We survey land for natural and spilled radioactivity, and we build our own field equipment.
We need a fixed-wing pusher UAV to carry our gamma detector, with its exhaust and dirt kept behind the detector.

1. Twenty aircraft a year. Parts and labour should stay below 12,000 euros each, without the detector.
2. The detector is a closed box of 3.5 kg, 120 mm long, 100 mm wide and 160 mm high. It needs 7.4 V at 1 A. It reads the ground through the belly, so no metal or liquid may lie beneath it.
3. The aircraft must also fly without the detector, and without ballast.
4. Three hours in the air at about 90 km/h.
5. Take-off mass below 25 kg, the limit of our operating class.
6. Stall below 65 km/h at full mass.
7. It works from 150 m of grass up to 100 mm high, with hedges at the ends. It must stand a 3 g landing, and 100 N backward on the nose wheel when that catches a tuft.
8. It must stand a 4 g pull-up at full mass.
9. Assembled, it must stand in a shelter bay 4.0 m wide and 3.0 m deep.
10. For the van, no separate piece may exceed 1.9 m by 1.0 m. Two people with hand tools should rig it in 20 minutes.
11. Failure of one control supply must not cost us control. Loss of all control power must stop the propulsion.
12. It works in light rain, and stands wet overnight.

The designer's answer:

**What the flight asks for**

1. **Mass and loads.** I estimate 15.2 kg empty, so 21.0 kg with 3.5 kg of detector and 2.3 kg of fuel. Wood and plastic may come out heavier, up to 17.3 kg empty, so I size at 23.1 kg.
   - Landing: 23.1 × 9.81 × 3 / 2 = 340 N on each main wheel.
   - Pull-up: 453 N per wing, less about 93 N for the wing's own weight, gives 360 N, acting 660 mm from the root.
   - Tail panel at full throw: 0.131 m² × 383 Pa × 0.8 = 40 N.

2. **Petrol, not batteries.** At a lift-to-drag ratio of 9, drag is 25 N. At 25 m/s and 65% propeller efficiency that takes 0.97 kW. Three hours need 2.9 kWh at the shaft, or about 13 kg of battery packs with a motor's losses, which leaves about 8 kg for the aircraft. A two-stroke burns about 0.63 kg/h, so a 3 litre tank lasts about 3.6 hours.

3. **A 60 cc opposed twin.** It gives 6 N m at 7,000 rpm, or 4.4 kW, directly to a 610 mm propeller. With 100 N of mean thrust the grass run is about 54 m. Half the engine would need about 120 m, too close to the hedge. The opposed pistons also shake the detector less than a single would.

**Getting a propeller behind the pod**

4. **Two booms and an inverted V-tail.** A flying wing is simpler, but cannot trim a high-lift wing: at a lift coefficient of 0.9 the same area stalls near 70 km/h. The booms stand 830 mm apart, which leaves 97 mm beside the propeller. Two panels sloping 35 degrees close the frame between the booms and need two servos, where a level tail with fins needs three. Tail volume is about 0.7.

5. **Wing.** The span is 3.52 m over the lights, the chord 328 to 284 mm, and the area about 1.07 m². At a lift coefficient of 1.3 it stalls near 59 km/h at 23.1 kg. Flaps steepen the approach over the hedge.

**Carrying 4 g through a wing that comes off**

6. **Joiner.** One 30 × 26 mm carbon tube crosses the pod. It sees 360 N × 690 mm = 248 N m, or 215 MPa, where carbon tube bears some 500 MPa. The same tube in aluminium would be close to yield and 180 g heavier. One M5 screw holds each wing, and a 10 mm pin sets its angle. At 4 g the pod's 17 kg, centred some 0.21 m ahead of the joiner, twists each wing root with about 70 N m, or 670 N on the pin.

7. **Spar.** Where the joiner hands over, 285 mm out, the moment is 135 N m. Plain spruce, 6 × 43 mm, would see 73 MPa and break. Carbon strips of 6 × 2 mm above and below take it at about 270 MPa, or some 310 MPa when the lift is spread along the wing. Pultruded strip bears about 1,000 MPa in compression.

8. **Skins.** Moulded carbon would be lighter, but large moulds for twenty aircraft a year work against the price. Birch plywood of 0.8 mm over laser-cut ribs needs none. The tail has 0.6 mm, to keep weight off its long arm.

**A clear belly and a steady balance**

9. **Detector at the balance point.** It is centred 26 mm behind the root's leading edge. I estimate the mass centre at 78 mm empty. Fuel moves it 235 × 2.3 / 17.5 = 31 mm forward, and the detector only 4 mm more, or 52 × 3.5 / 18.7 = 10 mm with the tank dry. Even at 78 mm it lies ahead of the wing's mean quarter chord, at about 98 mm, so no ballast is needed. Beneath the box lie 3 mm of plywood, 1.5 mm of ABS, a thin glass strip, two fabric straps and the edges of two spruce rails. Legs and tank stand clear of it.

10. **Pod.** Two vacuum-formed ABS halves close round plywood frames. Petrol attacks ABS, so the tank stands in a nylon drip tray that drains overboard, and the wood is varnished or painted.

**Wheels for grass**

11. **Main legs.** These are 7075 plate, 6 mm thick. At the bend by the belly, 340 N × 336 mm over a width of 152 mm gives 125 MPa, against a yield of about 500 MPa. Two beech beams carry the moment across the belly: 57 N m each, or 59 MPa beside their 8 mm holes, where beech breaks near 100 MPa. The bends stretch the plate nearly 8%, so each is checked for cracks.

12. **Nose leg.** A rolled 7075 strip, 52 × 6 mm, is both leg and spring. A tuft's 100 N makes 39 N m at its head, or 149 MPa across the stud hole, against the same yield. Its spindle turns in two plain bushes, which see about 1.3 kN each. Two knees brace the frame behind.

**What each axis needs and gets**

All eight servos are alike: 2 N m peak and 0.67 N m lasting.

| Axis | Needs | Gets |
|---|---|---|
| Flap, 35° at 90 km/h | 0.60 N m | 0.66 lasting, 1.97 peak |
| Aileron, 20° | 0.4 N m | 0.74 lasting |
| Ruddervator | 0.3 N m | 0.74 lasting |
| Steering, held at 25° against a tuft | 100 N × 45 mm × sin 25° = 1.9 N m | 2.2 peak |
| Throttle | a few tenths | 1.3 peak at the ends of travel |

A 27 mm arm pushes with 74 N at mid travel, and with up to 89 N at the ruddervators' full throw, which the pinned hinges share. Steering has dowel stops at 30 degrees. Each wheel runs on two sealed 688 bearings, at 170 N each on the main wheels. The propeller runs in the engine's own bearings. Four rubber mounts take its torque at about 25 N each.

**Power, leads and hoses**

13. Two 15 Ah packs each have their own fuse and ideal diode. At about 6 A, detector included, they last 5 hours together, and either flies the aircraft alone for 2.5 hours. Autopilot and receiver would be lost with a single 5 V regulator, so each pack has its own on the power board. Both feed them, each behind its own ideal diode, and either gives 2 A where 1.5 A is needed. The ignition has its own pack, and an optical cut-off stops it when control power goes. Keyed, floating connectors at wing roots and booms mate as the pieces go on. Servo leads have slack, so each cover comes off before its plug is pulled. The petrol feed and the tank's vent hose pass high beside the detector, one to the firewall and one to the belly behind the wing box.

**Making**

- Frames, ribs and equipment trays: laser-cut plywood; firewall and gear plate are routed.
- Wing and tail skins: laser-cut plywood, bent hot at the nose.
- Pod halves: ABS, formed, then routed and drilled.
- Nose cap, hatch hood, fairings, wing blocks, tail fittings and servo covers: sintered PA12, which needs no tooling for their odd angles.
- Spars, stringers and rails: spruce, sawn or routed. Control surfaces: routed cedar cores between plywood facings.
- Legs: 7075, laser-cut, bent or rolled. Boom clamps, steering block, tiller and axle block: milled 6061. Spindle: turned 42CrMo4, nickel-plated.
- Bought: engine, propeller, wheels, servos, carbon tubes, tank, packs, radios, connectors and screws.

**Assembly and service**

1. Bond wing box, firewall, rails and frames; lay them in the right pod half and close the left half over them.
2. Bond root fairings and centre sleeve.
3. Fit main legs, steering servo, steering head and nose leg.
4. Fit throttle servo, mounts, ignition, engine and mufflers.
5. Screw in the front tray with its electronics, then the rear tray with the tank.
6. Slide in the joiner, push on the wings, and put in their two screws.
7. Offer up the tail on its booms, and tighten the eight clamp screws evenly.
8. Fit battery box, nose cap and hatch, and tape over the hatch's joint; the propeller goes on last.

The packs come out through the belly for charging.

**Check against the brief**

| Need | Verdict |
|---|---|
| 1. Price | Not costed; parts and labour have to be added up before release. Plywood, formed ABS and printed fittings in place of laminating moulds serve it |
| 2. Detector | Met: 136 mm clear hatch width for its 100 mm, no metal or liquid beneath, exhaust let out 380 mm behind it. Open: the fused supply comes straight from the packs, at 8.4 V full and about 6 V empty, and the buyer has still to say whether the detector takes that; if not, its supply needs a 7.4 V converter |
| 3. No ballast | Met by estimate, 10 mm shift at most; to be weighed |
| 4. Three hours at 90 km/h | About 3.6 h; to be tested |
| 5. Below 25 kg | Not shown yet: 21.0 kg by estimate, or 23.1 kg if heavy, without the longer legs and the tank's box; to be weighed with them |
| 6. Stall below 65 km/h | About 59 km/h; to be tested |
| 7. Grass, 3 g, 100 N | Propeller clears the ground by 161 mm standing, but by only 82 mm with the nose 10 degrees higher, both before the legs flex, so a steep take-off or flare dips it into tall grass, a miss: all three legs must be 20 mm longer, plus the give of legs and tyres, which is still to be worked out, and this bends the nose leg harder; legs hold by the sums above; climb over the hedge and landing run without brakes have to be worked out; run and landing to be tested |
| 8. 4 g | Joiner and spar hold by the sums above; whole wing to be load-tested |
| 9. Shelter | Met: 3.52 × 2.69 m |
| 10. Van, rigging | Met: largest pieces 1.69 × 0.82 m and 1.60 × 0.88 m; time to be tested |
| 11. Supply failure | Loss of a pack, of a 5 V regulator, or of all control power, is provided for; to be tested |
| 12. Rain | The hatch's finger notch airs the pod, but bare it would let rain fall on the engine shelf. A hood open to the rear covers it: the roof reaches 24 mm past the notch at a height of 14 mm, which stops rain slanting up to about 60 degrees from upright. Tape over the rest of the hatch's joint keeps out the water that runs aft. Light rain and a wet night to be tested; drains, varnish and sealed switches serve both |

**Weak spots I accept, save where a change is named**

- The axles stand only 175 mm behind the root's leading edge. Empty, the aircraft tips onto its tail beyond about 10 degrees. Axles further aft would cure that, but make it harder to lift the nose at take-off. Tipped with the engine running, the propeller throws grass and splinters, so they must move aft until it takes the usual 15 degrees; lifting the nose has then to be worked out, together with the longer legs, which make the aircraft tip sooner.
- The mass centre lies far forward. Full flap may need 23 of the ruddervators' 30 degrees. Whether the 7 left are enough to flare and steer has to be worked out; if not, the flaps' travel must be cut.
- The boom screws' heads bear on nylon, so they take only 0.8 N m. Nylon creeps, and how much of their grip lasts has to be measured.
- There are no brakes. A tether must come with each aircraft, and a point to fix it to: kept clear of the propeller and let go from beyond a wing tip, it holds the aircraft while its engine starts and warms up.
- There is no sealed fuel bulkhead, a miss: a closed box, vented overboard, must keep leaks and vapour of the tank and of the filler valve's hose joint from switches and ignition, at the cost of a little mass. How it closes round straps, hoses and valve has to be worked out.
- The model that follows still lacks the longer legs, the axles further aft, the closed box for the tank and the tether with its fixing point, and its release waits for all four.

design.py (build123d, millimetres) builds the pieces and their assembly, and ends with product, the parts list, where each made piece names the folder of its shop programs. Its other words: bodies: what moves as one, the first standing still; joins: how the copies of a body hold; joints: a tree, each at 0 in the pose drawn; loops: pins that close a linkage; rolls: how it runs on the floor; cables: drawn only; order: each copy with the way it comes from, and how far; show: about six seconds of the product at work; along: threaded on before the wire is fixed; carries: the load of its use; yearly: how many are made in a year; spec: the ratings, loads, sizes and flows of such a product; drives: what moves each axis; tools: tool points with their payload; balances: it walks, flies, swims or balances. Part 1 of 5:

FILE: design.py
"""Twin-boom pusher UAV: pod, shoulder wing, inverted V-tail, petrol twin and tricycle gear.

Aircraft frame: x along the left wing, y aft from the wing root's leading edge, z up from the belly.
Handed pieces are drawn for the left side. All other pieces that stand on both sides are symmetric about their own YZ plane.
"""

import math
from functools import cache

from build123d import *


def sin(degrees):
    return math.sin(math.radians(degrees))


def cos(degrees):
    return math.cos(math.radians(degrees))


def tan(degrees):
    return math.tan(math.radians(degrees))


# ---------------------------------------------------------------- sizes

PITCH = 2  # nose up, on its wheels
BOND = 0.1  # glue line
PLAY = 0.3  # across a bonded slot or bore that is laser-cut or printed
TRIM = 0.08  # a formed skin's edge stands back from what it butts on
RIB_T, PLY_THIN, PLY, PLY_THICK = 2, 3, 6, 9  # plywood
PILOT = 2.3  # hole for a 2.9 tapping screw
CLEAR = {3: 3.4, 4: 4.5, 5: 5.5, 6: 6.6, 8: 8.5}  # clearance holes
PITCHES = {3: 0.5, 4: 0.7, 5: 0.8, 6: 1, 8: 1.25, 12: 1}
LEAD_IN = 0.3  # chamfer at the mouths of reamed bores
CROSS_HOLE = 3.1  # close fit on an M3 screw
TEE_NUT = {4: (15, 1.1, 5.3, 5.5, 6), 5: (17, 1.2, 6.5, 6.6, 8), 6: (19, 1.3, 7.7, 8, 9)}  # flange, its thickness, barrel, hole, height

AILERON_RANGE, FLAP_RANGE, RUDDER_RANGE, STEER_RANGE = [-15, 20], [-35, 0], [-25, 30], [-25, 25]  # trailing edge up is positive

# Pod
POD_WALL = 1.5
POD_DRAFT = 1.1  # belly and top fall away from the seam
POD_FRONT, POD_BACK, POD_HALF, KEEL = -865, 425, 120, -2
RIDGE, RIDGE_FALL = 253.5, 0.02  # height of the top at y = 0, and its fall going aft
POD_ROWS = [  # y, half width, keel, ridge, lower and upper corner radius
    (POD_FRONT, 94, KEEL, 149, 26, 36),
    (-770, 105, KEEL, 201, 26, 36),
    (-670, 114, KEEL, 237, 26, 36),
    (-570, 119, KEEL, 257, 26, 36),
    *[(y, POD_HALF, KEEL, RIDGE - RIDGE_FALL * y, 26, 36) for y in (-500, -475, 200, 225)],
    (275, POD_HALF, KEEL, 244, 26, 36),
    (322, 117, 1, 235, 28, 36),
    (376, 111, 14, 219, 32, 36),
    (POD_BACK, 100, 38, 198, 36, 36),
]
POD_STATIONS = 44
BATTERY_FRAME_Y, BAY_FRAME_Y, BOX_FRONT, BOX_BACK = -760, -474, 104, 274  # outer faces of the frames
SIDE_RIB_Y, SIDE_RIB_LIP = -160, 72  # halfway along the payload bay; how far in it reaches under the hatch frame
BAY_HALF, BAY_LOW, BAY_TOP, BAY_CORNER = 98, 22, 238, 26  # clear way through the bay
EYE_X, EYE_Z, EYE_D, EYE_BORE, EYE_MOUTH = 89, (95, 150), 24, 15, 6  # open eyes in the arches that carry the leads
KNEE_X, KNEE_TOP, KNEE_TAB_Z, KNEE_TAB = 41, (52, 28), 35, 22  # braces behind the nose frame
BOX_HALF, BOX_LOW, BOX_TOP, BOX_FALL = 100, 16, 239, 7  # wing box between its sides
BOX_TABS, TAB = (60, 170), 30  # heights and length of the sides' tabs
SHELF_TOP, SHELF_FRONT, SHELF_BACK, SHELF_TAB = 117, 140, 260, 50
FIREWALL_BEVEL = 8  # depth of the bevel on its edge
BEARER_X, BEARER_FRONT, BEARER_BACK, BEARER_RIM = 86, (40, 190), (62, 168), 22  # engine bearers: from z, to z at each end
BEARER_TABS, BEARER_TAB = (80, 150), 24  # heights and length of their tabs in the firewall
DOUBLER_L, DOUBLER_Z, DOUBLER_T = 56, (186, 242), 2  # aluminium, round the centre sleeve
SEAM_W, SEAM_T = 25, 0.5  # glass strip inside keel and ridge, on which both halves lap
GEAR_PLATE_HALF, BEAM_L, BEAM_W, BEAM_H = 92, 150, 20, 22  # the beams carry the legs' moment across the belly
RAIL_X, RAIL_W, RAIL_H = 56, 18, 10
TRAY_W, FRONT_TRAY, REAR_TRAY = 130, (-545, -278), (-274, 102)
FRONT_TRAY_SCREWS, REAR_TRAY_SCREWS = (-407, -287), (-262, -46, 88)  # the rear tray has a pair beside every row of straps
HATCH_Y, HATCH_W, HATCH_L, HATCH_R, HATCH_T, HATCH_GAP = -132, 151, 640, 8, 1.5, 0.5
HATCH_SCREWS = (132, 594)  # across, along
FINGER_W, FINGER_L = 24, 18  # notch in its rear edge, which also airs the pod
HOOD_W, HOOD_L, HOOD_PAST, HOOD_H, HOOD_WALL, HOOD_FOOT, HOOD_RISE = 32, 24, 24, 16, 2, 6, 3  # over the notch; past the hatch its sides rise to clear the ridge
HATCH_FRAME_W, HATCH_FRAME_L, HATCH_CLEAR = 170, 662, 136
STIFFENER_X, STIFFENER_W, STIFFENER_H, STIFFENER_L = 48, 6, 12, 616  # under the hatch
SWITCH_Y, SWITCH_Z, SWITCH_HOLE = (-380, -335), 160, 12.2  # in the right side
FILLER_AT, FILLER_L = (-280, 200), 26  # y, z of the fuelling valve in the right side, and how far it reaches in
STATIC_AT, STATIC_HOLE, STATIC_L = (-490, 70), 1.5, 12  # a static port in each side
PACK_Y, PACK_OPENING, PACK_OPENING_R = -690, (80, 118), 6  # the packs go in through the belly
PACK_COVER, PACK_COVER_T, PACK_SCREWS = (132, 132), 3, (2 * RAIL_X, 96)
PACK_FLOOR, PACK_WALL, PACK_WALL_TOP = 3.5, 1.5, 30
BILGE_HOLES = [(22, BOX_FRONT - 6, 5), (34, BOX_BACK + 6, 5)]  # x, y, diameter: drains ahead of and behind the gear plate
VENT_AT, DRAIN_AT, VENT_HOLE = (20, 288), (40, -68), 6  # tank vent and drip tray drain through the belly
GROMMET_D, GROMMET_BORE, GROMMET_GROOVE, GROMMET_H = 9, 4, 1.5, 4.5
VENT_TUBE_D, VENT_TUBE_BORE, VENT_TUBE_L, VENT_TUBE_OUT = 3.97, 3.2, 24, 5  # 5/32 inch fuel tube

# Nose cap
CAP_WALL = 2.4
CAP_ROWS = [(POD_FRONT, 95, -3, 151, 24, 32), (-915, 85, 2, 127, 22, 28), (-972, 70, 13, 97, 22, 22), (-994, 62, 47, 85, 16, 16), (-997, 56, 54, 78, 11, 11)]
CAP_SCREWS, CAP_SEAT = ((64, 116), (52, 13)), 10  # x, z; length under the heads
WINDOW_W, WINDOW_H, WINDOW_T = 72, 24, 2
LAMP_W, LAMP_H, LAMP_T = 66, 18, 8
PITOT_Z = 66  # flush pressure port

# Wing, in its own frame: x from the root, z from the flat underside
ROOT_X, ROOT_Z, ANHEDRAL = 130, 196, 1
PANEL, TIP_CAP = 1612, 6
CHORD, SWEEP = 328, 44  # at the root; the leading edge falls back, the trailing edge is straight
NOSE_Z, NOSE_BOWS, LAND = 11, ((400, 4), (40, 16)), 1  # height of the leading edge; radius and angle of the bows under it; straight between bows
WING_T, TOP_BOWS, BACK_BOW = 45, ((150, 10), (90, 20), (40, 24)), (350, 14)  # the top is rolled in bows ahead of and behind its crest
SKIN, SKIN_END, SKIN_END_Z = 0.8, 258, 22
HINGE_GAP, HINGE_HOLE, HINGE_SHANK, HINGE_DEPTH, HINGE_NOSE = 1.5, 5, 24, 26, 2.6
HINGE_Y, HINGE_Z = SKIN_END + HINGE_GAP, SKIN_END_Z / 2
EDGE_Z, EDGE_T = 4, 1.3  # trailing edge
NOSE_STRIP = 7  # depth of the cedar moulding on which both skins lap
SPAR_Y, SPAR_T, SPAR_CAP_T, REAR_SPAR_T = 108, 6, 2, 6  # the main spar has a carbon strip above and below
SPAR_HOLE, SPAR_HOLE_Z, SPAR_HOLE_FIRST, SPAR_HOLE_PITCH, SPAR_HOLES = 22, 19.5, 435, 50, 23
NOSE_RIB_X = (145, 460, 660, 860, 1110, 1360)
SLEEVE_RIB_X, REAR_RIB_X = (110, 180), (430, 775, 928, 1320, 1465)  # and one on each side of a servo bay
STRINGER_Y, STRINGER_W, STRINGER_H = (150, 195), 3, 6  # two under the top skin; a third lies flat behind the servo bays
JOINER_D, JOINER_BORE, JOINER_L, JOINER_Y, JOINER_Z = 30, 26, 900, 131, 21  # stock carbon tube
SLEEVE_D, SLEEVE_BORE, SLEEVE_HOLE, SLEEVE_L, CENTRE_SLEEVE_L = 32, 30.2, 32.3, 320, 258
WING_SCREW_X, WING_SCREW_SEAT, WING_SCREW_WELL = 307, 19, 10  # one M5 from below holds a wing on the joiner; its head bears so far under the joiner's axis
JOINER_PLUG_L, JOINER_PLUG_D, JOINER_PLUG_BORE = 24, JOINER_BORE - BOND, 14
WING_PLUG, WING_PIN = (186, 18), (236, 13)  # y, z in the root
ROOT_BOSS = 15  # round the pin, through the pod's skin to the wing box
ROOT_BLOCK_W, ROOT_BLOCK_END = 20, 153  # ties the sleeve to the main spar
PIN_D, PIN_L = 10, 40
PLUG_W, PLUG_H, PLUG_L, PLUG_KEY, PLUG_RIM, PLUG_NOSE = 22, 9, 9, 3, 1.5, 5  # wing connector: shell, its bevelled corners, flange, and the plug's nose
SOCKET_HOLE, HARNESS_HOLE = 30, 16  # behind the socket, in the pod's skin and in the box side
LEAD_WAY, LEAD_HOLE = (186, 15), 11  # y, z of the leads through the ribs
FLAP, AILERON = (332, 890), (892, PANEL - 2)  # from, to
FLAP_HINGES, AILERON_HINGES = (-240, -80, 80, 240), (-315, -145, 85, 315)  # from the surface's middle
FLAP_HORN_X, AILERON_HORN_X = sum(FLAP) / 2, 1150
FACING, CORE_SHORT = 0.6, 6  # a control surface is a routed cedar core between plywood facings, which meet behind it
CORE_WINDOW, CORE_WINDOW_L, CORE_WINDOW_R = (10, 14), 80, 7  # from the hinge line and from the trailing edge; longest; corners
CORE_RIB, HINGE_RIB, HORN_RIB = 5, 12, 20
TIP_LIGHT, LIGHT_L, LIGHT_H, LIGHT_T, LIGHT_SUNK = (160, 21), 96, 26, 6, 2
LIGHT_SCREWS, LIGHT_SEAT = 64, 1.5  # a screw ahead of and behind the dome; length under their heads
TIP_SCREWS = [(TIP_LIGHT[0] + k * LIGHT_SCREWS / 2, TIP_LIGHT[1]) for k in (-1, 1)]
LED_L, LED_H, LED_T = 40, 18, 7  # the coloured dome on the light

# Servo: standard size, 25-tooth spline, with an aluminium arm
SERVO_L, SERVO_W, SERVO_EARS, SERVO_EAR_T, SERVO_UP, SERVO_DOWN = 40.4, 20, 54.5, 2.5, 10, 26.7
SERVO_HOLES, SERVO_AXIS, SERVO_SPLINE = (10, 49.5), 10.1, 5.9
ARM, ARM_TOP, ARM_T = 27, 17, 3.5
BALL_W, ROD_END_L, ROD_END_THREAD = 6, 21, 10  # M3 rod end
HORN, HORN_T, HORN_PEGS, PEG_D, PEG_L = 30, 4, (17, 29), 5, 5
LINK, PUSHROD_L, THROTTLE_ROD_L = 105, 75, 260  # servo axis to hinge line; threaded rods
BAY_W, BAY_L, BAY_R, COVER_W, COVER_L, COVER_T, COVER_SCREWS = 52, 60, 3, 84, 72, 2, (68, 44)
BAY_EARS_X, BAY_AXIS_Z = 5, SERVO_W / 2 + 0.2
FRAME_W = COVER_W + 2  # the frame is bonded between two ribs
BAY_HORN_X, BAY_TO_HINGE = BAY_EARS_X + ARM_TOP - HORN_T / 2, LINK - SERVO_AXIS
SERVO_SOCKET, SERVO_SOCKET_AT = (8, 20, 6), (-34.5, 8)  # on the bay's frame
FLAP_LEAN = 15  # the flap's servo arm starts leaning aft

# Booms, in their own frame: y along the tube from the front clamp
BOOM_X, BOOM_Y, BOOM_Z, BOOM_FALL = 415, 80, 177, 2.5
BOOM_D, BOOM_BORE, BOOM_NOSE, BOOM_L = 25, 22, -72, 1528
CLAMP_Y, CLAMP_W, CLAMP_T, CLAMP_H, CLAMP_GAP, CLAMP_BOLT_X = (0, 135), 64, 16, 20, 2, 25
BOLT_SEAT, BOLT_WELL = 45, 12  # heads lie in wells in the wing's top, on PA12: the screws are tightened to 0.8 N m
SPIGOT_Y, SPIGOT_D, SPIGOT_HOLE, SPIGOT_TIP = 35, 8, 8.2, 5  # peg that locates the boom
CONNECTOR_Y, CONNECTOR_D, CONNECTOR_L = 100, 10, 9  # the tail lead mates as the boom goes on
CONNECTOR_FLAT, CONNECTOR_NOSE = 4, (6, 4)  # from its axis to its key; diameter and length of the plug's nose
CONNECTOR_Z = BOOM_D / 2 + PLUG_RIM
BLOCK_W, BLOCK_WALL, BLOCK_BOSS, BLOCK_CHEEKS = 70, 3, 17, (8, 20)  # the cheeks grip the sleeve
BLOCK_BRIDGE = 10  # joins a clamp's two bosses, and backs skin and cradle where the boom is drawn against them
END_PLUG_T, END_PLUG_L, END_PLUG_D, END_PLUG_BORE, END_PLUG_EDGE = 3, 12, BOOM_BORE - 0.1, 12, 0.5

# Tail panel, in its own frame: x down the slope from its middle, z from the underside
TAIL_Y, TAIL_SLOPE = 1232, 35
TAIL_RIG = 4  # each panel is set nose down against its boom, so that the aircraft cruises with the ruddervators centred
TAIL_SKIN = 0.6
TAIL_NOSE_STRIP, TAIL_END_WALL = 6, 1
TAIL_T, TAIL_BOWS, TAIL_FLAT_END, TAIL_TAPER, TAIL_END = 26, ((400, 7), (50, 17)), 185, (200, 6), 233.5  # bows as radius and angle
TAIL_L, APEX_W, APEX_FLAT, SHOE_T, STUB = 464, 16, 1, 6, 14
TAIL_SPAR_D, TAIL_SPAR_BORE, TAIL_SPAR_Y, TAIL_SPAR_L, TAIL_RIB_X = 12, 10, 62, 476, 130  # and a rib on each side of the servo bay
RUDDER, RUDDER_CHORD, RUDDER_HINGES, RUDDER_DROOP = (-146, 232), 60, (-160, -15, 160), 10
RING_Y, RING_W, RING_D, RING_WEB = (45, 150), 16, 33, 14
TAIL_HINGE_Y = TAIL_END + HINGE_GAP
TAIL_BOOM_X = BOOM_X / cos(TAIL_SLOPE) - APEX_W - TAIL_L / 2
TAIL_LEAD_Y, TAIL_LEAD_HOLE = 26, 9  # ahead of both rings, so that neither slides over the lead; its flat plug passes

LEG_T, LEG_R, LEG_SLOPE, LEG_START, LEG_BEND_X, LEG_OUT = 6, 36, 42, 4, 49, 360
LEG_ROOT, LEG_FOOT, LEG_TOE, LEG_TOE_L, LEG_CORNER = (116, 268), (128, 218), (148, 202), 18, 10  # from y, to y
LEG_BOLT_X, LEG_BOLT_Y = 16, (142, 242)
AXLE_Y, AXLE_Z, AXLE_D, AXLE_L = 175, -306, 8, 50
MAIN_WHEEL, NOSE_WHEEL = (125, 44, 60, 36), (104, 30, 44, 30)  # tyre diameter and width, hub diameter and width
SPOKES = 10
BEARING_D, BEARING_W = 16, 5  # 688
SPACER_D, SPACER_BORE, SHIM, STAND_OFF, STAND_OFF_FOOT = 10.5, 8.2, 2, 7, 18

SPINDLE_Y, STRIP_TOP = -897, -12
STRIP_W, STRIP_T, STRIP_BACK, STRIP_FRONT = 52, 6, 49, 56
STRIP_BOWS, STRIP_FLAT = ((98, 108), (230, 29)), 8  # mean radius and angle of the two bows; the straight between them
TINE, TINE_TAPER, TINE_PAST = (17, 37), (45, 105), 10
AXLE_BLOCK_W, AXLE_BLOCK_L, AXLE_BLOCK_H, AXLE_BLOCK_SCREWS = 17, 50, 9, (-15, -30)
SPINDLE_D, SPINDLE_FLANGE, SPINDLE_FLANGE_T, SPINDLE_COLLAR, STUD_D, STUD_L = 14, 36, 5, 20, 8, 27
SPINDLE_FILLET = 0.8  # where the journal meets the collar
STRIP_DOWEL_Y, DOWEL_L, DOWEL_HOLE, STRIP_HOLES = 14, 10, 3.98, (8.2, 4.1)  # the dowel is pressed into the flange
STEER_LOW, STEER_H, STEER_W, STEER_FLANGE_W, STEER_FLANGE_T, STEER_FILLET = 6, 44, 30, 76, 8, 9
STEER_BOLT_X, STEER_BOLT_Z = 29, (15, 41)
BUSH_D, BUSH_L, BUSH_FLANGE, BUSH_T = 16, 12, 22, 1
TILLER, TILLER_W, TILLER_T, TILLER_TOP, TILLER_HEEL = 30, 22, 10, 61.4, 20
STEER_STOP, STOP_X, STOP_D, STOP_L, STOP_SUNK = 30, 9, 4, 16, 8  # the tiller's back meets a dowel at this angle each way
STOP_Y = (TILLER_W / 2 + STOP_D / 2 + STOP_X * sin(STEER_STOP)) / cos(STEER_STOP)
BRACKET_SCREW_X, BRACKET_T, BRACKET_W = 60, 8, 34
BRACKET_Z = TILLER_TOP + BALL_W + ARM_TOP

# Engine, from the firewall on the thrust line
THRUST_Z = 113
MOUNT_HOLES, BUFFER_D, BUFFER_L, BUFFER_STUD, STANDOFF_FLATS, STANDOFF_L, LUG_T = (80, 90), 20, 20, 18, 10, 30, 6
ENGINE_Y = BUFFER_L + STANDOFF_L
CYLINDER_Y, PORT_X, PORT_Z, PORT_BOLT_Y = 98, 70, -34, 16
MUFFLER_D, MUFFLER_Y, MUFFLER_Z, MUFFLER_SEAT, STACK_D, STACK_Y, STACK_END = 34, (30, 136), -70, -79, 14, 41, -183
THROTTLE_Y, LEVER, THROTTLE_TURN, THROTTLE_SERVO = 27, 20, 75, (-7.5, 163)
FIREWALL_HOLES = {"rod": (17, 137, 16), "fuel": (-8, 180, 10), "leads": (-66, 140, 20), "leads left": (66, 140, 20)}  # x, z, diameter; the plug caps pass
LEAD_GROMMET_BORE, FUEL_GROMMET_BORE = 11, 6
ROD_TUBE_D, ROD_TUBE_BORE, ROD_TUBE_L = 6, 3.1, 236  # bonded over the throttle rod, so that it resonates above full speed
PROP_D, PROP_PITCH, PROP_Y, PROP_HUB, PROP_T, PROP_ANGLE, PROP_RPM = 610, 254, 183, 50, 24, 33, 7000
PROP_PILOT, PROP_CIRCLE, PROP_PLATE_D, PROP_PLATE_T, PROP_PLATE_BORE, PROP_PLATE_EDGE = 10, 29, 44, 5, 10.2, 1
BLADE = [(20, 30, 20), (50, 36, 16), (95, 47, 11), (145, 52, 8), (200, 47, 6), (250, 36, 4), (285, 22, 2.6), (PROP_D / 2, 7, 1.4)]  # radius, chord, thickness

# Equipment on the trays
BATTERY, IGNITION_BATTERY = (65, 43, 74), (43, 22, 74)  # six and two upright 21700 cells
PACKS_L = 2 * BATTERY[1] + IGNITION_BATTERY[1]
TANK, TANK_Y, TANK_PAD = (120, 170, 160), -157, 5
DRIP_W, DRIP_L, DRIP_H, DRIP_WALL, DRIP_COLLAR = 132, 192, 12, 1.2, 9
STRAP_X, STRAP_W, STRAP_T, STRAP_SLOT = 22, 20, 1.5, (25, 4)
BOARD_W, BOARD_L, BOARD_T, BOARD_R, BOARD_Y, BOARD_HOLES, BOARD_POST = 116, 96, 1.6, 3, -352, (76, 86), 8
MODULES = {  # width, length, height; x, y
    "Autopilot": ((44, 84, 15), (0, -455)),
    "Satellite receiver": ((34, 38, 14), (-44, -495)),
    "Airspeed sensor": ((18, 24, 10), (-44, -440)),
    "Radio modem": ((30, 52, 13), (44, -490)),
    "Control receiver": ((26, 36, 8), (44, -432)),
    "Ignition fuse": ((34, 12, 12), (-15, -291)),
    "Ignition unit": ((64, 60, 26), (60, 226)),
    "Ignition cut-off": ((20, 40, 10), (-50, 226)),
}
SOCKETS = {  # x, y on the power board
    "pack A": (-22, -39), "pack B": (-4, -39), "lamp": (20, -41), "steering": (51, -23), "left wing": (50, 0),
    "right wing": (-50, -6), "throttle": (-51, 16), "cut-off": (-51, 31), "autopilot": (0, 42), "payload": (51, 22),
}
TEE_Y, TEE_ARM = -533, 10  # joins the two static hoses
PAYLOAD_Y, PAYLOAD_L, PAYLOAD_STOP = 26, 124, (90, 12, 20)  # it lies at the balance point, between a stop and the front wing frame
PAYLOAD_KG, FUEL_KG = 3.5, 2.3


def belly(x):
    return KEEL + abs(x) * tan(POD_DRAFT)


RAIL_LOW = round(belly(RAIL_X + RAIL_W / 2) + POD_WALL + BOND / 2, 2)
TRAY_LOW = RAIL_LOW + RAIL_H
TRAY_TOP = TRAY_LOW + PLY_THIN
GEAR_PLATE_TOP = KEEL + POD_WALL + BOND / 2 + PLY_THICK
GROUND_Z = AXLE_Z * cos(PITCH) - AXLE_Y * sin(PITCH) - MAIN_WHEEL[0] / 2


def aim(at, way):
    """A place whose z points along way."""
    return Location(Plane(at, z_dir=way))


def spread(across, along):
    return [(i * across / 2, j * along / 2) for i in (1, -1) for j in (1, -1)]


STANCE = Pos(0, 0, -GROUND_Z) * Rot(-PITCH, 0, 0)
WING = Pos(ROOT_X, 0, ROOT_Z) * Rot(0, ANHEDRAL, 0)
BOOM = Pos(BOOM_X, BOOM_Y, BOOM_Z) * Rot(-BOOM_FALL, 0, 0)
BOOM_IN_WING = WING.inverse() * BOOM
LEVEL_IN_WING = Rot(0, 90 - ANHEDRAL, 0)  # z runs outboard, parallel to the joiner
JOINER_IN_WING = Pos(0, JOINER_Y, JOINER_Z) * LEVEL_IN_WING * Rot(0, 0, -90)  # z runs outboard along the joiner, and y points down
APEX = BOOM * Pos(-BOOM_X, TAIL_Y, BOOM_X * tan(TAIL_SLOPE))
RIG_Y = sum(RING_Y) / 2
TAIL_IN_APEX = Rot(0, TAIL_SLOPE, 0) * Pos(APEX_W + TAIL_L / 2, RIG_Y, 0) * Rot(TAIL_RIG, 0, 0) * Pos(0, -RIG_Y, -TAIL_T / 2)
BOOM_IN_TAIL = Pos(TAIL_BOOM_X, RIG_Y, TAIL_T / 2) * Rot(-TAIL_RIG, 0, 0) * Pos(0, -RIG_Y, 0)
HATCH = Pos(0, HATCH_Y, RIDGE - RIDGE_FALL * HATCH_Y - HATCH_FRAME_W / 2 * tan(POD_DRAFT) - POD_WALL - BOND) * Rot(-math.degrees(math.atan(RIDGE_FALL)), 0, 0)
CLAMP_BOLTS = [(x, y) for y in CLAMP_Y for x in (CLAMP_BOLT_X, -CLAMP_BOLT_X)]
BAYS = [(x - BAY_HORN_X, HINGE_Y - BAY_TO_HINGE) for x in (FLAP_HORN_X, AILERON_HORN_X)]
TAIL_BAY = (0, TAIL_HINGE_Y - BAY_TO_HINGE)
BAY_RIB_X = (FRAME_W + BOND + RIB_T) / 2
LOW, HIGH = (Align.CENTER, Align.CENTER, Align.MIN), (Align.CENTER, Align.CENTER, Align.MAX)


def root_spot(y, z):
    """Where a place in the wing's root face lies on the pod: y, z."""
    return y, ROOT_Z + z * cos(ANHEDRAL)


def other_hand(left):
    with BuildPart() as right:
        add(left)
        mirror(about=Plane.YZ, mode=Mode.REPLACE)
    return right.part


# ---------------------------------------------------------------- pod


def fair(rows, at):
    """The row at a place between the given ones, on curves that never overshoot them."""
    steps = [b[0] - a[0] for a, b in zip(rows, rows[1:])]
    rates = [[(v - u) / h for u, v in zip(a, b)] for a, b, h in zip(rows, rows[1:], steps)]
    slopes = [rates[0], *([2 * p * q / (p + q) if p * q > 0 else 0 for p, q in zip(a, b)] for a, b in zip(rates, rates[1:])), rates[-1]]
    k = min(max(sum(r[0] <= at for r in rows) - 1, 0), len(steps) - 1)
    h, t = steps[k], (at - rows[k][0]) / steps[k]
    return [(1 + 2 * t) * (1 - t) ** 2 * a + t * (1 - t) ** 2 * h * p + t * t * (3 - 2 * t) * b + t * t * (t - 1) * h * q for a, b, p, q in zip(rows[k], rows[k + 1], slopes[k], slopes[k + 1])]


def pod_row(y, inset):
    """Half width, keel, ridge and corner radii at y, inset square to the skin."""
    before, (_, half, keel, ridge, low, high), after = (fair(POD_ROWS, y + d) for d in (-0.5, 0, 0.5))
    deep = [inset * math.hypot(1, b - a) for a, b in zip(before, after)]
    return half - deep[1], keel + deep[2], ridge - deep[3], low - inset, high - inset


def pod_side(y, row, seam=0):
    """The left half of a section, from the keel round to the ridge."""
    half, keel, ridge, low, high = row
    lean, cut = tan(POD_DRAFT), 1 - cos(45)
    z0, z1 = keel + (half - low) * lean, ridge - (half - high) * lean
    p = [Vector(x, y, z) for x, z in (
        (seam, keel + seam * lean), (half - low, z0), (half - low * cut, z0 + low * cut), (half, z0 + low),
        (half, z1 - high), (half - high * cut, z1 - high * cut), (half - high, z1), (seam, ridge - seam * lean))]
    return [Edge.make_line(p[0], p[1]), Edge.make_three_point_arc(*p[1:4]), Edge.make_line(p[3], p[4]), Edge.make_three_point_arc(*p[4:7]), Edge.make_line(p[6], p[7])]


def pod_section(y, row):
    side = pod_side(y, row)
    return Face(Wire([*side, *(e.mirror(Plane.YZ) for e in side)]))


def pod_stations(short=0):
    return [POD_FRONT + short, *(POD_FRONT + (POD_BACK - POD_FRONT) * k / (POD_STATIONS - 1) for k in range(1, POD_STATIONS))]


def between(outer, inner):
    """The cut through a skin, from its two faces."""
    return Face(Wire([*outer, Edge.make_line(outer[-1] @ 1, inner[-1] @ 1), *inner, Edge.make_line(inner[0] @ 0, outer[0] @ 0)]))


def closed(edges):
    return Face(Wire([*edges, Edge.make_line(edges[-1] @ 1, edges[0] @ 0)]))


SLEEVE_SPOT = root_spot(JOINER_Y, JOINER_Z)
BOX_SIDE_HOLES = [(*SLEEVE_SPOT, SLEEVE_HOLE), (*root_spot(*WING_PLUG), HARNESS_HOLE), (*root_spot(*WING_PIN), ROOT_BOSS + PLAY)]
POD_SIDE_HOLES = [(*SLEEVE_SPOT, SLEEVE_HOLE), (*root_spot(*WING_PLUG), SOCKET_HOLE), (*root_spot(*WING_PIN), ROOT_BOSS + 1), (*STATIC_AT, STATIC_HOLE)]
RIGHT_SIDE_HOLES = [*[(y, SWITCH_Z, SWITCH_HOLE) for y in SWITCH_Y], (*FILLER_AT, SWITCH_HOLE)]
PACK_SCREW_Y = [PACK_Y + k * PACK_SCREWS[1] / 2 for k in (-1, 1)]
POD_BELLY_HOLES = [*[(LEG_BOLT_X, y, CLEAR[6]) for y in LEG_BOLT_Y], *[(RAIL_X, y, CLEAR[4]) for y in PACK_SCREW_Y], *BILGE_HOLES]
RIGHT_BELLY_HOLES = [(*VENT_AT, VENT_HOLE), (*DRAIN_AT, VENT_HOLE)]


@cache
def pod_shell():
    with BuildPart() as shell:
        loft([between(pod_side(y, pod_row(y, 0), TRIM), pod_side(y, pod_row(y, POD_WALL), TRIM)) for y in pod_stations(TRIM)], clean=False)
        with BuildSketch(Plane.XY.offset(BOX_TOP)):
            with Locations((0, HATCH_Y)):
                RectangleRounded(HATCH_W + 2 * HATCH_GAP, HATCH_L + 2 * HATCH_GAP, HATCH_R + HATCH_GAP)
        extrude(amount=40, mode=Mode.SUBTRACT)
        with BuildSketch():
            with Locations((0, PACK_Y)):
                RectangleRounded(*PACK_OPENING, PACK_OPENING_R)
        extrude(amount=10, both=True, mode=Mode.SUBTRACT)
    return shell.part


def pod_half(side_holes, belly_holes):
    with BuildPart() as half:
        add(pod_shell())
        with BuildSketch(Plane.YZ.offset(BOX_HALF)):
            for y, z, d in side_holes:
                with Locations((y, z)):
                    Circle(d / 2)
        extrude(amount=30, mode=Mode.SUBTRACT)
        with BuildSketch():
            for x, y, d in belly_holes:
                with Locations((x, y)):
                    Circle(d / 2)
        extrude(amount=10, both=True, mode=Mode.SUBTRACT)
    return half.part


def make_pod_left():
    return pod_half(POD_SIDE_HOLES, POD_BELLY_HOLES)


def make_pod_right():
    return other_hand(pod_half(POD_SIDE_HOLES + RIGHT_SIDE_HOLES, POD_BELLY_HOLES + RIGHT_BELLY_HOLES))


NOSE_BAY, ENGINE_BAY = (POD_FRONT + PLY_THICK, BATTERY_FRAME_Y), (BOX_BACK, POD_BACK - PLY_THICK)
SEAM_RUNS = {  # whether under the ridge; from y, to y, between the frames
    "Keel strip 1": (False, NOSE_BAY),
    "Keel strip 2": (False, (PACK_Y + PACK_OPENING[1] / 2, BOX_FRONT)),
    "Keel strip 3": (False, ENGINE_BAY),
    "Ridge strip 1": (True, NOSE_BAY),
    "Ridge strip 2": (True, (BATTERY_FRAME_Y + PLY, BAY_FRAME_Y)),
    "Ridge strip 3": (True, (HATCH_Y + HATCH_FRAME_L / 2, BOX_BACK - PLY)),
    "Ridge strip 4": (True, ENGINE_BAY),
}


def make_seam_strip(ridge, run):
    """Thin stock strip, as it lies in the shallow V of keel or ridge."""

    def across(y, inset):
        z, rise = pod_row(y, inset)[2 if ridge else 1], (-1 if ridge else 1) * SEAM_W / 2 * tan(POD_DRAFT)
        return [(-SEAM_W / 2, y, z + rise), (0, y, z), (SEAM_W / 2, y, z + rise)]

    with BuildPart() as strip:
        loft([Face(Wire.make_polygon(across(y, POD_WALL + BOND) + across(y, POD_WALL + BOND + SEAM_T)[::-1])) for y in pod_stations()])
        with Locations((0, sum(run) / 2)):
            Box(2 * SEAM_W, run[1] - run[0] - 2, 3 * RIDGE, mode=Mode.INTERSECT)
    return strip.part


def frame_outline(y):
    """What fits in the pod from y to one plywood thickness behind it, laid flat as x, z."""
    a, b = pod_row(y, POD_WALL + BOND), pod_row(y + PLY, POD_WALL + BOND)
    return Plane.XZ.to_local_coords(pod_section(0, (min(a[0], b[0]), max(a[1], b[1]), min(a[2], b[2]), *a[3:])))


def opening(half, low, high, radius):
    with BuildSketch() as hole:
        with Locations((0, (low + high) / 2)):
            RectangleRounded(2 * half, high - low, radius)
    return hole.sketch


def both_sides(spots):
    return [(hand * x, z) for x, z in spots for hand in (1, -1)]


STEER_BOLTS = both_sides([(STEER_BOLT_X, z) for z in STEER_BOLT_Z])
BRACKET_SCREWS = both_sides([(BRACKET_SCREW_X, BRACKET_Z + BRACKET_T / 2)])


def make_nose_frame():
    with BuildPart() as frame:
        with BuildSketch(Plane.XZ):
            add(frame_outline(POD_FRONT))
            add(opening(48, 54, 128, 10), mode=Mode.SUBTRACT)
            for spots, d in ((STEER_BOLTS, TEE_NUT[5][3]), (both_sides(CAP_SCREWS), TEE_NUT[4][3]), (BRACKET_SCREWS, PILOT)):
                with Locations(*spots):
                    Circle(d / 2, mode=Mode.SUBTRACT)
            with Locations(*both_sides([(KNEE_X, KNEE_TAB_Z)])):
                Rectangle(PLY + PLAY, KNEE_TAB + PLAY, mode=Mode.SUBTRACT)
        extrude(amount=PLY_THICK, dir=(0, 1, 0))
    return frame.part


def make_nose_knee():
    """Takes the nose leg's moment from the nose frame back to the belly and the battery frame."""
    front, back, low = POD_FRONT + PLY_THICK, BATTERY_FRAME_Y - BOND / 2, belly(KNEE_X + PLY / 2) + POD_WALL + BOND / 2
    with BuildPart() as knee:
        with BuildSketch(Plane.YZ):
            Polygon((front, low), (back, low), (back, KNEE_TOP[1]), (front, KNEE_TOP[0]), align=None)
            with Locations((front, KNEE_TAB_Z)):
                Rectangle(2 * PLY_THICK, KNEE_TAB)
        extrude(amount=PLY / 2, both=True)
    return knee.part


def make_battery_frame():
    with BuildPart() as frame:
        with BuildSketch(Plane.XZ):
            add(frame_outline(BATTERY_FRAME_Y))
            add(opening(86, 30, 190, 26), mode=Mode.SUBTRACT)
        extrude(amount=PLY, dir=(0, 1, 0))
    return frame.part


def arch(y):
    """Stands on the belly outside the rails, so that a tray slides under it."""
    with BuildSketch() as outline:
        add(frame_outline(y))
        add(opening(BAY_HALF, BAY_LOW, BAY_TOP, BAY_CORNER), mode=Mode.SUBTRACT)
        Rectangle(2 * RAIL_X + RAIL_W + 2 * BOND, 2 * TRAY_LOW - 1, mode=Mode.SUBTRACT)
        with Locations((0, TRAY_LOW + 9)):
            Rectangle(TRAY_W + 6, 20, mode=Mode.SUBTRACT)
        with Locations(*both_sides([(EYE_X, z) for z in EYE_Z])):
            Circle(EYE_D / 2)
            Circle(EYE_BORE / 2, mode=Mode.SUBTRACT)
            Rectangle(EYE_MOUTH, EYE_D / 2 + 1, align=(Align.CENTER, Align.MIN), mode=Mode.SUBTRACT)
    return outline.sketch


def hatch_notch(y):
    with BuildSketch() as notch:
        with Locations((0, (HATCH * Pos(0, y + PLY - HATCH_Y, -PLY)).position.Z - BOND / 2)):
            Rectangle(HATCH_FRAME_W + PLAY, 20, align=(Align.CENTER, Align.MIN))
            with Locations(*both_sides([(STIFFENER_X, 0)])):
                Rectangle(STIFFENER_W + 3, 2 * (STIFFENER_H - PLY + 1))
    return notch.sketch


def make_bay_frame():
    with BuildPart() as frame:
        with BuildSketch(Plane.XZ):
            add(arch(BAY_FRAME_Y))
        extrude(amount=PLY, dir=(0, 1, 0))
    return frame.part


def make_side_rib():
    """One leg of an arch: it hangs a rail on the pod's side, and leaves the hatch clear."""
    with BuildPart() as rib:
        with BuildSketch(Plane.YZ):
            add(arch(SIDE_RIB_Y))
            add(hatch_notch(SIDE_RIB_Y), mode=Mode.SUBTRACT)
            with Locations((0, BAY_TOP)):
                Rectangle(2 * SIDE_RIB_LIP, 40, mode=Mode.SUBTRACT)
            split(bisect_by=Plane.YZ)
        extrude(amount=PLY / 2, both=True)
    return rib.part


def wing_frame(y, front):
    """The front one lies under the hatch frame; the rear one takes the engine bearers."""
    with BuildPart() as frame:
        with BuildSketch(Plane.XZ):
            add(frame_outline(y))
            add(opening(86 if front else BEARER_X - 9, 42, 208, 20), mode=Mode.SUBTRACT)
            Rectangle(2 * GEAR_PLATE_HALF + PLAY, 2 * GEAR_PLATE_TOP, mode=Mode.SUBTRACT)
            with Locations(*both_sides([(x, z) for x in (BOX_HALF + PLY / 2, BEARER_X)[: 1 if front else 2] for z in BOX_TABS])):
                Rectangle(PLY + PLAY, TAB + PLAY, mode=Mode.SUBTRACT)
            if front:
                add(hatch_notch(y), mode=Mode.SUBTRACT)
        extrude(amount=PLY, dir=(0, 1, 0))
    return frame.part


def make_front_wing_frame():
    return wing_frame(BOX_FRONT, True)


def make_rear_wing_frame():
    return wing_frame(BOX_BACK - PLY, False)


def make_box_side():
    middle, inside = (BOX_FRONT + BOX_BACK) / 2, BOX_BACK - BOX_FRONT - 2 * PLY
    with BuildPart() as side:
        with BuildSketch(Plane.YZ):
            Polygon((BOX_FRONT + PLY, BOX_LOW), (BOX_BACK - PLY, BOX_LOW), (BOX_BACK - PLY, BOX_TOP - BOX_FALL), (BOX_FRONT + PLY, BOX_TOP), align=None)
            with Locations(*[(middle, z) for z in BOX_TABS]):
                Rectangle(inside + 2 * PLY, TAB)
            with Locations(((SHELF_FRONT + SHELF_BACK) / 2, SHELF_TOP - PLY / 2)):
                Rectangle(SHELF_TAB + PLAY, PLY + PLAY, mode=Mode.SUBTRACT)
            with Locations((middle, 64), (middle, 157)):
                RectangleRounded(inside - 44, 54, 18, mode=Mode.SUBTRACT)
            for y, z, d in BOX_SIDE_HOLES:
                with Locations((y, z)):
                    Circle(d / 2, mode=Mode.SUBTRACT)
        extrude(amount=PLY / 2, both=True)
    return side.part


def make_sleeve_doubler():
    """The pod hangs on the joiner by this plate, which is bonded inside a box side."""
    with BuildPart() as doubler:
        with BuildSketch(Plane.YZ):
            with Locations((BOX_FRONT + PLY + (BOND + DOUBLER_L) / 2, sum(DOUBLER_Z) / 2)):
                RectangleRounded(DOUBLER_L, DOUBLER_Z[1] - DOUBLER_Z[0], 4)
            with Locations(SLEEVE_SPOT):
                Circle(SLEEVE_HOLE / 2, mode=Mode.SUBTRACT)
        extrude(amount=DOUBLER_T / 2, both=True)
    return doubler.part


def make_engine_bearer():
    """Carries thrust, torque and the engine's weight from the firewall to the wing box."""
    front, back = ENGINE_BAY
    with BuildPart() as bearer:
        with BuildSketch(Plane.YZ):
            outline = Polygon((front, BEARER_FRONT[0]), (back, BEARER_BACK[0]), (back, BEARER_BACK[1]), (front, BEARER_FRONT[1]), align=None)
            with BuildSketch(mode=Mode.SUBTRACT) as window:
                offset(outline, amount=-BEARER_RIM)
                fillet(window.vertices(), BEARER_RIM)
            with Locations(*[(front, z) for z in BOX_TABS]):
                Rectangle(PLY, TAB, align=(Align.MAX, Align.CENTER))
            with Locations(*[(back, z) for z in BEARER_TABS]):
                Rectangle(PLY_THICK, BEARER_TAB, align=(Align.MIN, Align.CENTER))
        extrude(amount=PLY / 2, both=True)
    return bearer.part


def servo_window():
    """Window and pilot holes for a servo whose output is at the origin and whose long end points along y."""
    with BuildSketch() as window:
        with Locations((0, SERVO_AXIS)):
            Rectangle(SERVO_W + 0.5, SERVO_L + 0.5)
            with Locations(*spread(*SERVO_HOLES)):
                Circle(PILOT / 2)
    return window.sketch


THROTTLE_SERVO_PLACE = Pos(*THROTTLE_SERVO) * Rot(0, 0, -90)


def make_engine_shelf():
    with BuildPart() as shelf:
        with BuildSketch():
            with Locations((0, (SHELF_FRONT + SHELF_BACK) / 2)):
                Rectangle(2 * BOX_HALF, SHELF_BACK - SHELF_FRONT)
                Rectangle(2 * (BOX_HALF + PLY), SHELF_TAB)
            with Locations(THROTTLE_SERVO_PLACE):
                add(servo_window(), mode=Mode.SUBTRACT)
            with Locations(*both_sides([(66, THROTTLE_SERVO[1] + 6)])):
                Circle(18, mode=Mode.SUBTRACT)
        extrude(amount=-PLY)
    return shelf.part


def make_gear_plate():
    edge = PLY_THICK - GEAR_PLATE_HALF * tan(POD_DRAFT)
    with BuildPart() as plate:
        with BuildSketch(Plane.XZ.offset(-BOX_FRONT)):
            Polygon((0, -PLY_THICK), (GEAR_PLATE_HALF, -edge), (GEAR_PLATE_HALF, 0), (-GEAR_PLATE_HALF, 0), (-GEAR_PLATE_HALF, -edge), align=None)
        extrude(amount=BOX_BACK - BOX_FRONT, dir=(0, 1, 0))
        with Locations(*both_sides([(LEG_BOLT_X, y) for y in LEG_BOLT_Y])):
            Hole(TEE_NUT[6][3] / 2)
    return plate.part


def make_gear_beam():
    with BuildPart() as beam:
        Box(BEAM_L, BEAM_W, BEAM_H, align=HIGH)
        with Locations(*both_sides([(LEG_BOLT_X, 0)])):
            Hole(TEE_NUT[6][3] / 2)
    return beam.part


FIREWALL_BORES = [*[(x, THRUST_Z + z, TEE_NUT[6][3]) for x, z in spread(*MOUNT_HOLES)], *FIREWALL_HOLES.values()]
FIREWALL_SLOTS, FIREWALL_SLOT = both_sides([(BEARER_X, z) for z in BEARER_TABS]), (BEARER_TAB + PLY + PLAY, PLY + PLAY)


def firewall_row(depth):
    outer, inner = (pod_row(y, POD_WALL + 1.4 * BOND) for y in (POD_BACK, POD_BACK - PLY_THICK))
    return [a + (b - a) * min(depth, FIREWALL_BEVEL) / PLY_THICK for a, b in zip(outer, inner)]


def make_firewall():
    """Its edge is bevelled to the taper of the pod."""
    with BuildPart() as wall:
        loft([pod_section(-depth, firewall_row(depth)) for depth in (0, FIREWALL_BEVEL, PLY_THICK)], ruled=True)
        for x, z, d in FIREWALL_BORES:
            with Locations(aim((x, 0, z), (0, 1, 0))):
                Hole(d / 2)
        with BuildSketch(Plane.XZ):
            with Locations(*FIREWALL_SLOTS):
                SlotOverall(*FIREWALL_SLOT, rotation=90)
        extrude(amount=PLY_THICK, mode=Mode.SUBTRACT)
    return wall.part


RAIL_Y = (BATTERY_FRAME_Y + PLY, BOX_FRONT)
TRAY_SCREW_Y = (*FRONT_TRAY_SCREWS, *REAR_TRAY_SCREWS)
RAIL_PILOT_L = 7.5


def make_rail():
    with BuildPart() as rail:
        with Locations((0, sum(RAIL_Y) / 2)):
            Box(RAIL_W, RAIL_Y[1] - RAIL_Y[0], RAIL_H, align=HIGH)
        with Locations(*[(0, y) for y in TRAY_SCREW_Y]):
            Hole(PILOT / 2, RAIL_PILOT_L)
        with Locations(*[(0, y) for y in PACK_SCREW_Y]):
            Hole(TEE_NUT[4][3] / 2)
    return rail.part


def strap_slots(middle, length, wall=0):
    with BuildSketch() as slots:
        with Locations((0, middle)):
            with Locations(*spread(2 * STRAP_X, length + STRAP_T)):
                SlotOverall(*(size + 2 * wall for size in STRAP_SLOT))
    return slots.sketch


def make_front_tray():
    with BuildPart() as tray:
        with BuildSketch():
            with Locations((0, sum(FRONT_TRAY) / 2)):
                RectangleRounded(TRAY_W, FRONT_TRAY[1] - FRONT_TRAY[0], 4)
            with Locations(*both_sides([(RAIL_X, y) for y in FRONT_TRAY_SCREWS]), *[(x, BOARD_Y + y) for x, y in spread(*BOARD_HOLES)]):
                Circle(CLEAR[3] / 2, mode=Mode.SUBTRACT)
            with Locations((0, BOARD_Y)):
                RectangleRounded(BOARD_HOLES[0] + 10, BOARD_HOLES[1] - 18, 14, mode=Mode.SUBTRACT)
        extrude(amount=PLY_THIN)
    return tray.part


def make_rear_tray():
    with BuildPart() as tray:
        with BuildSketch():
            with Locations((0, sum(REAR_TRAY) / 2)):
                RectangleRounded(TRAY_W, REAR_TRAY[1] - REAR_TRAY[0], 4)
            add(strap_slots(TANK_Y, TANK[1]), mode=Mode.SUBTRACT)
            add(strap_slots(PAYLOAD_Y, PAYLOAD_L), mode=Mode.SUBTRACT)
            with Locations((-DRAIN_AT[0], DRAIN_AT[1])):
                Circle(VENT_HOLE / 2, mode=Mode.SUBTRACT)
            with Locations(*both_sides([(RAIL_X, y) for y in REAR_TRAY_SCREWS])):
                Circle(CLEAR[3] / 2, mode=Mode.SUBTRACT)
        extrude(amount=PLY_THIN)
    return tray.part


def make_payload_stop():
    with BuildPart() as stop:
        Box(*PAYLOAD_STOP, align=LOW)
    return stop.part


def make_drip_tray():
    """Under the tank, and drained through the belly; the straps pass in raised collars."""
    with BuildPart() as tray:
        with BuildSketch():
            RectangleRounded(DRIP_W, DRIP_L, 8)
        extrude(amount=DRIP_H)
        with BuildSketch(Plane.XY.offset(DRIP_WALL)):
            RectangleRounded(DRIP_W - 2 * DRIP_WALL, DRIP_L - 2 * DRIP_WALL, 8 - DRIP_WALL)
        extrude(amount=DRIP_H, mode=Mode.SUBTRACT)
        extrude(strap_slots(0, TANK[1], DRIP_WALL), amount=DRIP_COLLAR)
        extrude(strap_slots(0, TANK[1]), amount=DRIP_COLLAR, mode=Mode.SUBTRACT)
        with Locations((-DRAIN_AT[0], DRAIN_AT[1] - TANK_Y, 0)):
            Cylinder((VENT_HOLE - BOND) / 2, PLY_THIN, align=HIGH)
            Hole((VENT_TUBE_D + BOND) / 2)
    return tray.part


def make_battery_box():
    """A cover on the belly that carries the three packs; their strap passes under a bridge in its floor."""
    half, tunnel = PACK_COVER[0] / 2, STRAP_W + 1
    with BuildSketch() as room:
        Rectangle(IGNITION_BATTERY[0] + PLAY, PACKS_L)
        with Locations(*[(0, k * (PACKS_L - BATTERY[1]) / 2) for k in (1, -1)]):
            Rectangle(BATTERY[0] + PLAY, BATTERY[1] + PLAY)
    with BuildPart() as box:
        with BuildSketch(Plane.XZ):
            top = [(x, belly(x)) for x in (-half, 0, half)]
            Polygon(*[(x, z - PACK_COVER_T) for x, z in top], *top[::-1], align=None)
        extrude(amount=PACK_COVER[1] / 2, both=True)
        fillet(box.edges().filter_by(Axis.Z), 8)
        with BuildSketch(Plane.XY.offset(KEEL)):
            offset(room.sketch, amount=PACK_WALL)
        extrude(amount=PACK_WALL_TOP - KEEL)
        extrude(room.sketch.moved(Pos(0, 0, PACK_FLOOR)), amount=PACK_WALL_TOP, mode=Mode.SUBTRACT)
        with BuildSketch(Plane.XY.offset(KEEL + 1)):  # pockets beside the bridge
            with Locations(*spread(BATTERY[0] - 21, PACKS_L - BATTERY[1])):
                RectangleRounded(16, BATTERY[1] - 6, 2)
        extrude(amount=PACK_FLOOR - KEEL, mode=Mode.SUBTRACT)
        with Locations((0, 0, PACK_FLOOR - PLY_THIN)):
            Box(tunnel, PACKS_L + 4 * PACK_WALL, STRAP_T + 0.7, align=HIGH, mode=Mode.SUBTRACT)
            with Locations(*[(0, k * (PACKS_L / 2 + PACK_WALL)) for k in (1, -1)]):
                Box(tunnel, 2 * PACK_WALL, PACK_WALL_TOP, align=LOW, mode=Mode.SUBTRACT)
        with Locations(*spread(*PACK_SCREWS)):
            Hole(CLEAR[4] / 2)
    return box.part

def make_hatch_frame():
    with BuildPart() as frame:
        with BuildSketch():
            RectangleRounded(HATCH_FRAME_W, HATCH_FRAME_L, 6)
            RectangleRounded(HATCH_CLEAR, HATCH_SCREWS[1] - 26, 8, mode=Mode.SUBTRACT)
            RectangleRounded(HATCH_SCREWS[0] - 26, HATCH_L - 16, 8, mode=Mode.SUBTRACT)
            with Locations((0, HATCH_L / 2 - FINGER_L)):
                RectangleRounded(FINGER_W + 4, 2 * FINGER_L, 4, mode=Mode.SUBTRACT)
            with Locations(*spread(*HATCH_SCREWS)):
                Circle(TEE_NUT[4][3] / 2, mode=Mode.SUBTRACT)
        extrude(amount=-PLY)
    return frame.part


def make_hatch():
    with BuildPart() as hatch:
        with BuildSketch():
            RectangleRounded(HATCH_W, HATCH_L, HATCH_R)
            with Locations((0, HATCH_L / 2)):
                SlotOverall(2 * FINGER_L, FINGER_W, rotation=90, mode=Mode.SUBTRACT)
            with Locations(*spread(*HATCH_SCREWS)):
                Circle(CLEAR[4] / 2, mode=Mode.SUBTRACT)
        extrude(amount=HATCH_T)
    return hatch.part


def make_hatch_stiffener():
    with BuildPart() as stiffener:
        Box(STIFFENER_W, STIFFENER_L, STIFFENER_H, align=HIGH)
    return stiffener.part


def make_hatch_hood():
    """Keeps rain out of the finger notch, and lifts the hatch. z = 0 lies on the hatch, and y = 0 is the hatch's rear edge."""
    ahead = (Align.CENTER, Align.MIN, Align.MIN)
    with BuildPart() as hood:
        with Locations((0, -HOOD_L, 0)):
            Box(HOOD_W, HOOD_L + HOOD_PAST, HOOD_H, align=ahead)
        with Locations((0, -HOOD_L - HOOD_FOOT, 0)):
            Box(HOOD_W + 2 * HOOD_FOOT, HOOD_L + HOOD_FOOT, HOOD_WALL, align=ahead)
        with Locations((0, HOOD_WALL - HOOD_L, 0)):  # open below and to the rear
            Box(HOOD_W - 2 * HOOD_WALL, HOOD_L + HOOD_PAST, HOOD_H - HOOD_WALL, align=ahead, mode=Mode.SUBTRACT)
        Box(HOOD_W, HOOD_PAST, HOOD_RISE, align=ahead, mode=Mode.SUBTRACT)
    return hood.part


def cap_section(y, half, low, high, low_r, high_r):
    with BuildSketch(Plane.XZ.offset(-y)) as section:
        with Locations((0, (low + high) / 2)):
            Rectangle(2 * half, high - low)
        fillet(section.vertices().group_by(Axis.Y)[0], low_r)
        fillet(section.vertices().group_by(Axis.Y)[-1], high_r)
    return section.sketch


def window_plane():
    """The middle of the cap's lower front facet, z outward."""
    (y0, _, z0, *_), (y1, _, z1, *_) = CAP_ROWS[2:4]
    return Plane((0, (y0 + y1) / 2, (z0 + z1) / 2), x_dir=(1, 0, 0), z_dir=(0, z0 - z1, y1 - y0))


def make_nose_cap():
    w, tip = CAP_WALL, CAP_ROWS[-1][0]
    room = [(y + ahead, half - w, low + w, high - 1.2 * w, r0 - w, r1 - w) for ahead, (y, half, low, high, r0, r1) in zip((0, 0, w / 2, w), CAP_ROWS)]
    with BuildPart() as outside:
        loft([cap_section(*row) for row in CAP_ROWS], ruled=True)
    with BuildPart() as cap:
        add(outside.part)
        loft([cap_section(*row) for row in room], ruled=True, mode=Mode.SUBTRACT)
        screws = [aim((x, POD_FRONT, z), (0, -1, 0)) for x, z in both_sides(CAP_SCREWS)]
        with BuildPart():  # screw tubes, inside the skin
            with Locations(*screws):
                Cylinder(6, POD_FRONT - tip, align=LOW)
            loft([cap_section(y + (y < POD_FRONT) * w / 2, half - w / 2, low + w / 2, high - w / 2, r0, r1) for y, half, low, high, r0, r1 in CAP_ROWS[:4]], ruled=True, mode=Mode.INTERSECT)
        with Locations(*screws):
            Hole(CLEAR[4] / 2, CAP_SEAT + 1)
            with Locations((0, 0, CAP_SEAT)):
                Cylinder(4, POD_FRONT - tip, align=LOW, mode=Mode.SUBTRACT)
        with BuildSketch(window_plane().offset(-1)):  # lamp housing
            RectangleRounded(WINDOW_W + 4, WINDOW_H + 4, 7)
        extrude(amount=-(WINDOW_T + LAMP_T + 1))
        with BuildSketch(window_plane()):
            RectangleRounded(WINDOW_W + PLAY, WINDOW_H + PLAY, 5)
        extrude(amount=WINDOW_T, both=True, mode=Mode.SUBTRACT)
        with BuildSketch(window_plane()):
            RectangleRounded(LAMP_W + PLAY, LAMP_H + PLAY, 3)
        extrude(amount=-(WINDOW_T + LAMP_T), mode=Mode.SUBTRACT)
        with Locations(window_plane().location):
            Hole(3, 16)
        with Locations(aim((0, tip + w, PITOT_Z), (0, 1, 0))):  # nipple of the pressure port
            Cylinder(2.2, 12, align=LOW)
            Cylinder(0.8, 30, mode=Mode.SUBTRACT)
        with BuildSketch():  # slot that passes the steering spindle
            with Locations((0, POD_FRONT)):
                SlotCenterToCenter(2 * (POD_FRONT - SPINDLE_Y), SPINDLE_COLLAR + 6, rotation=90)
        extrude(amount=10, both=True, mode=Mode.SUBTRACT)
    return cap.part


def make_window():
    with BuildPart() as window:
        with BuildSketch():
            RectangleRounded(WINDOW_W, WINDOW_H, 5)
        extrude(amount=-WINDOW_T)
    return window.part


# ---------------------------------------------------------------- wing


def leading_edge(x):
    return SWEEP * x / PANEL


def curl(bows, inset=0):
    """A sheet that leaves its flat at the origin and curls up: the run and rise of each bow's start, middle and end, and of the straight after it."""
    turned, run, rise, marks = 0, 0, inset, []
    for radius, angle, straight in bows:
        arc = [(run + (radius - inset) * (sin(a) - sin(turned)), rise + (radius - inset) * (cos(turned) - cos(a))) for a in (turned, turned + angle / 2, turned + angle)]
        turned += angle
        run, rise = arc[2][0] + straight * cos(turned), arc[2][1] + straight * sin(turned)
        marks += [arc, [arc[2], (run, rise)]] if straight else [arc]
    return marks


def round_nose(bows, high):
    """The bows with their straights, and a last one that stands upright at the given height."""
    bows, turned = [(*bow, LAND) for bow in bows], sum(angle for _, angle in bows)
    return [*bows, ((high - curl(bows)[-1][-1][1]) / cos(turned), 90 - turned, 0)]


def through(points):
    return Edge.make_three_point_arc(*points) if len(points) == 3 else Edge.make_line(*points)


def nose_edges(bows, inset, spot):
    """From the leading edge back to the flat; spot places a run and a rise."""
    return [through([spot(*mark) for mark in marks[::-1]]) for marks in curl(bows, inset)[::-1]]


def taper(bow, length, inset=0):
    """A bow and the straight after it, which together run so far along the chord."""
    radius, angle = bow
    return [(radius, angle, (length - (radius - inset) * sin(angle)) / cos(angle))]


def taper_edges(bow, length, inset, spot):
    return [through([spot(*mark) for mark in marks]) for marks in curl(taper(bow, length, inset), inset)]


WING_NOSE, TOP_NOSE, TAIL_NOSE = round_nose(NOSE_BOWS, NOSE_Z), round_nose(TOP_BOWS, WING_T - NOSE_Z), round_nose(TAIL_BOWS, TAIL_T / 2)
NOSE_RUN, TOP_RUN, TAIL_NOSE_RUN = (curl(bows)[-1][-1][0] for bows in (WING_NOSE, TOP_NOSE, TAIL_NOSE))
BACK_RUN = BACK_BOW[0] * sin(BACK_BOW[1]) + (WING_T - SKIN_END_Z - BACK_BOW[0] * (1 - cos(BACK_BOW[1]))) / tan(BACK_BOW[1])
CREST_END = SKIN_END - BACK_RUN


def wing_top(x, inset):
    """The top at station x, from the leading edge to the rear spar."""
    start = leading_edge(x) + TOP_RUN
    nose = nose_edges(TOP_NOSE, inset, lambda run, fall: (x, start - run, WING_T - fall))
    back = taper_edges(BACK_BOW, BACK_RUN, inset, lambda run, fall: (x, CREST_END + run, WING_T - fall))
    return [*nose, Edge.make_line((x, start, WING_T - inset), (x, CREST_END, WING_T - inset)), *back]


def wing_bottom(x, inset):
    start = leading_edge(x) + NOSE_RUN
    return [*nose_edges(WING_NOSE, inset, lambda run, rise: (x, start - run, rise)), Edge.make_line((x, start, inset), (x, SKIN_END, inset))]


def aerofoil(top, bottom, tail=()):
    """The face between a top and a bottom, closed behind through the points of tail."""
    corners = [top[-1] @ 1, *tail, bottom[-1] @ 1]
    return Face(Wire([*top, *(Edge.make_line(a, b) for a, b in zip(corners, corners[1:])), *bottom]))


def wing_room(x, inset=SKIN + BOND):
    return aerofoil(wing_top(x, inset), wing_bottom(x, inset))


def wing_outline(x):
    return aerofoil(wing_top(x, 0), wing_bottom(x, 0), [(x, CHORD, EDGE_Z + EDGE_T / 2), (x, CHORD, EDGE_Z - EDGE_T / 2)])


def flat(face):
    """A section across the span, laid flat as y, z."""
    laid = Plane.YZ.offset(face.center().X).to_local_coords(face)
    return laid if laid.normal_at().Z > 0 else -laid


def height(edges, y):
    """How high a top lies at y."""
    edge, low, high = next((e for e in edges if y < (e @ 1).Y), edges[-1]), 0.0, 1.0
    for _ in range(30):
        middle = (low + high) / 2
        low, high = (middle, high) if (edge @ middle).Y < y else (low, middle)
    return (edge @ low).Z


def in_wing(x, y, z):
    """Where a point of the boom's frame lies in the wing's plan."""
    spot = (BOOM_IN_WING * Pos(x, y, z)).position
    return spot.X, spot.Y


NOSE_SWEEP = math.degrees(math.atan(SWEEP / PANEL))
SPAR_LOW = SKIN + 1.5 * BOND + SPAR_CAP_T
SPAR_PLACE = Pos(0, SPAR_Y, SPAR_LOW) * Rot(0, 0, -90)
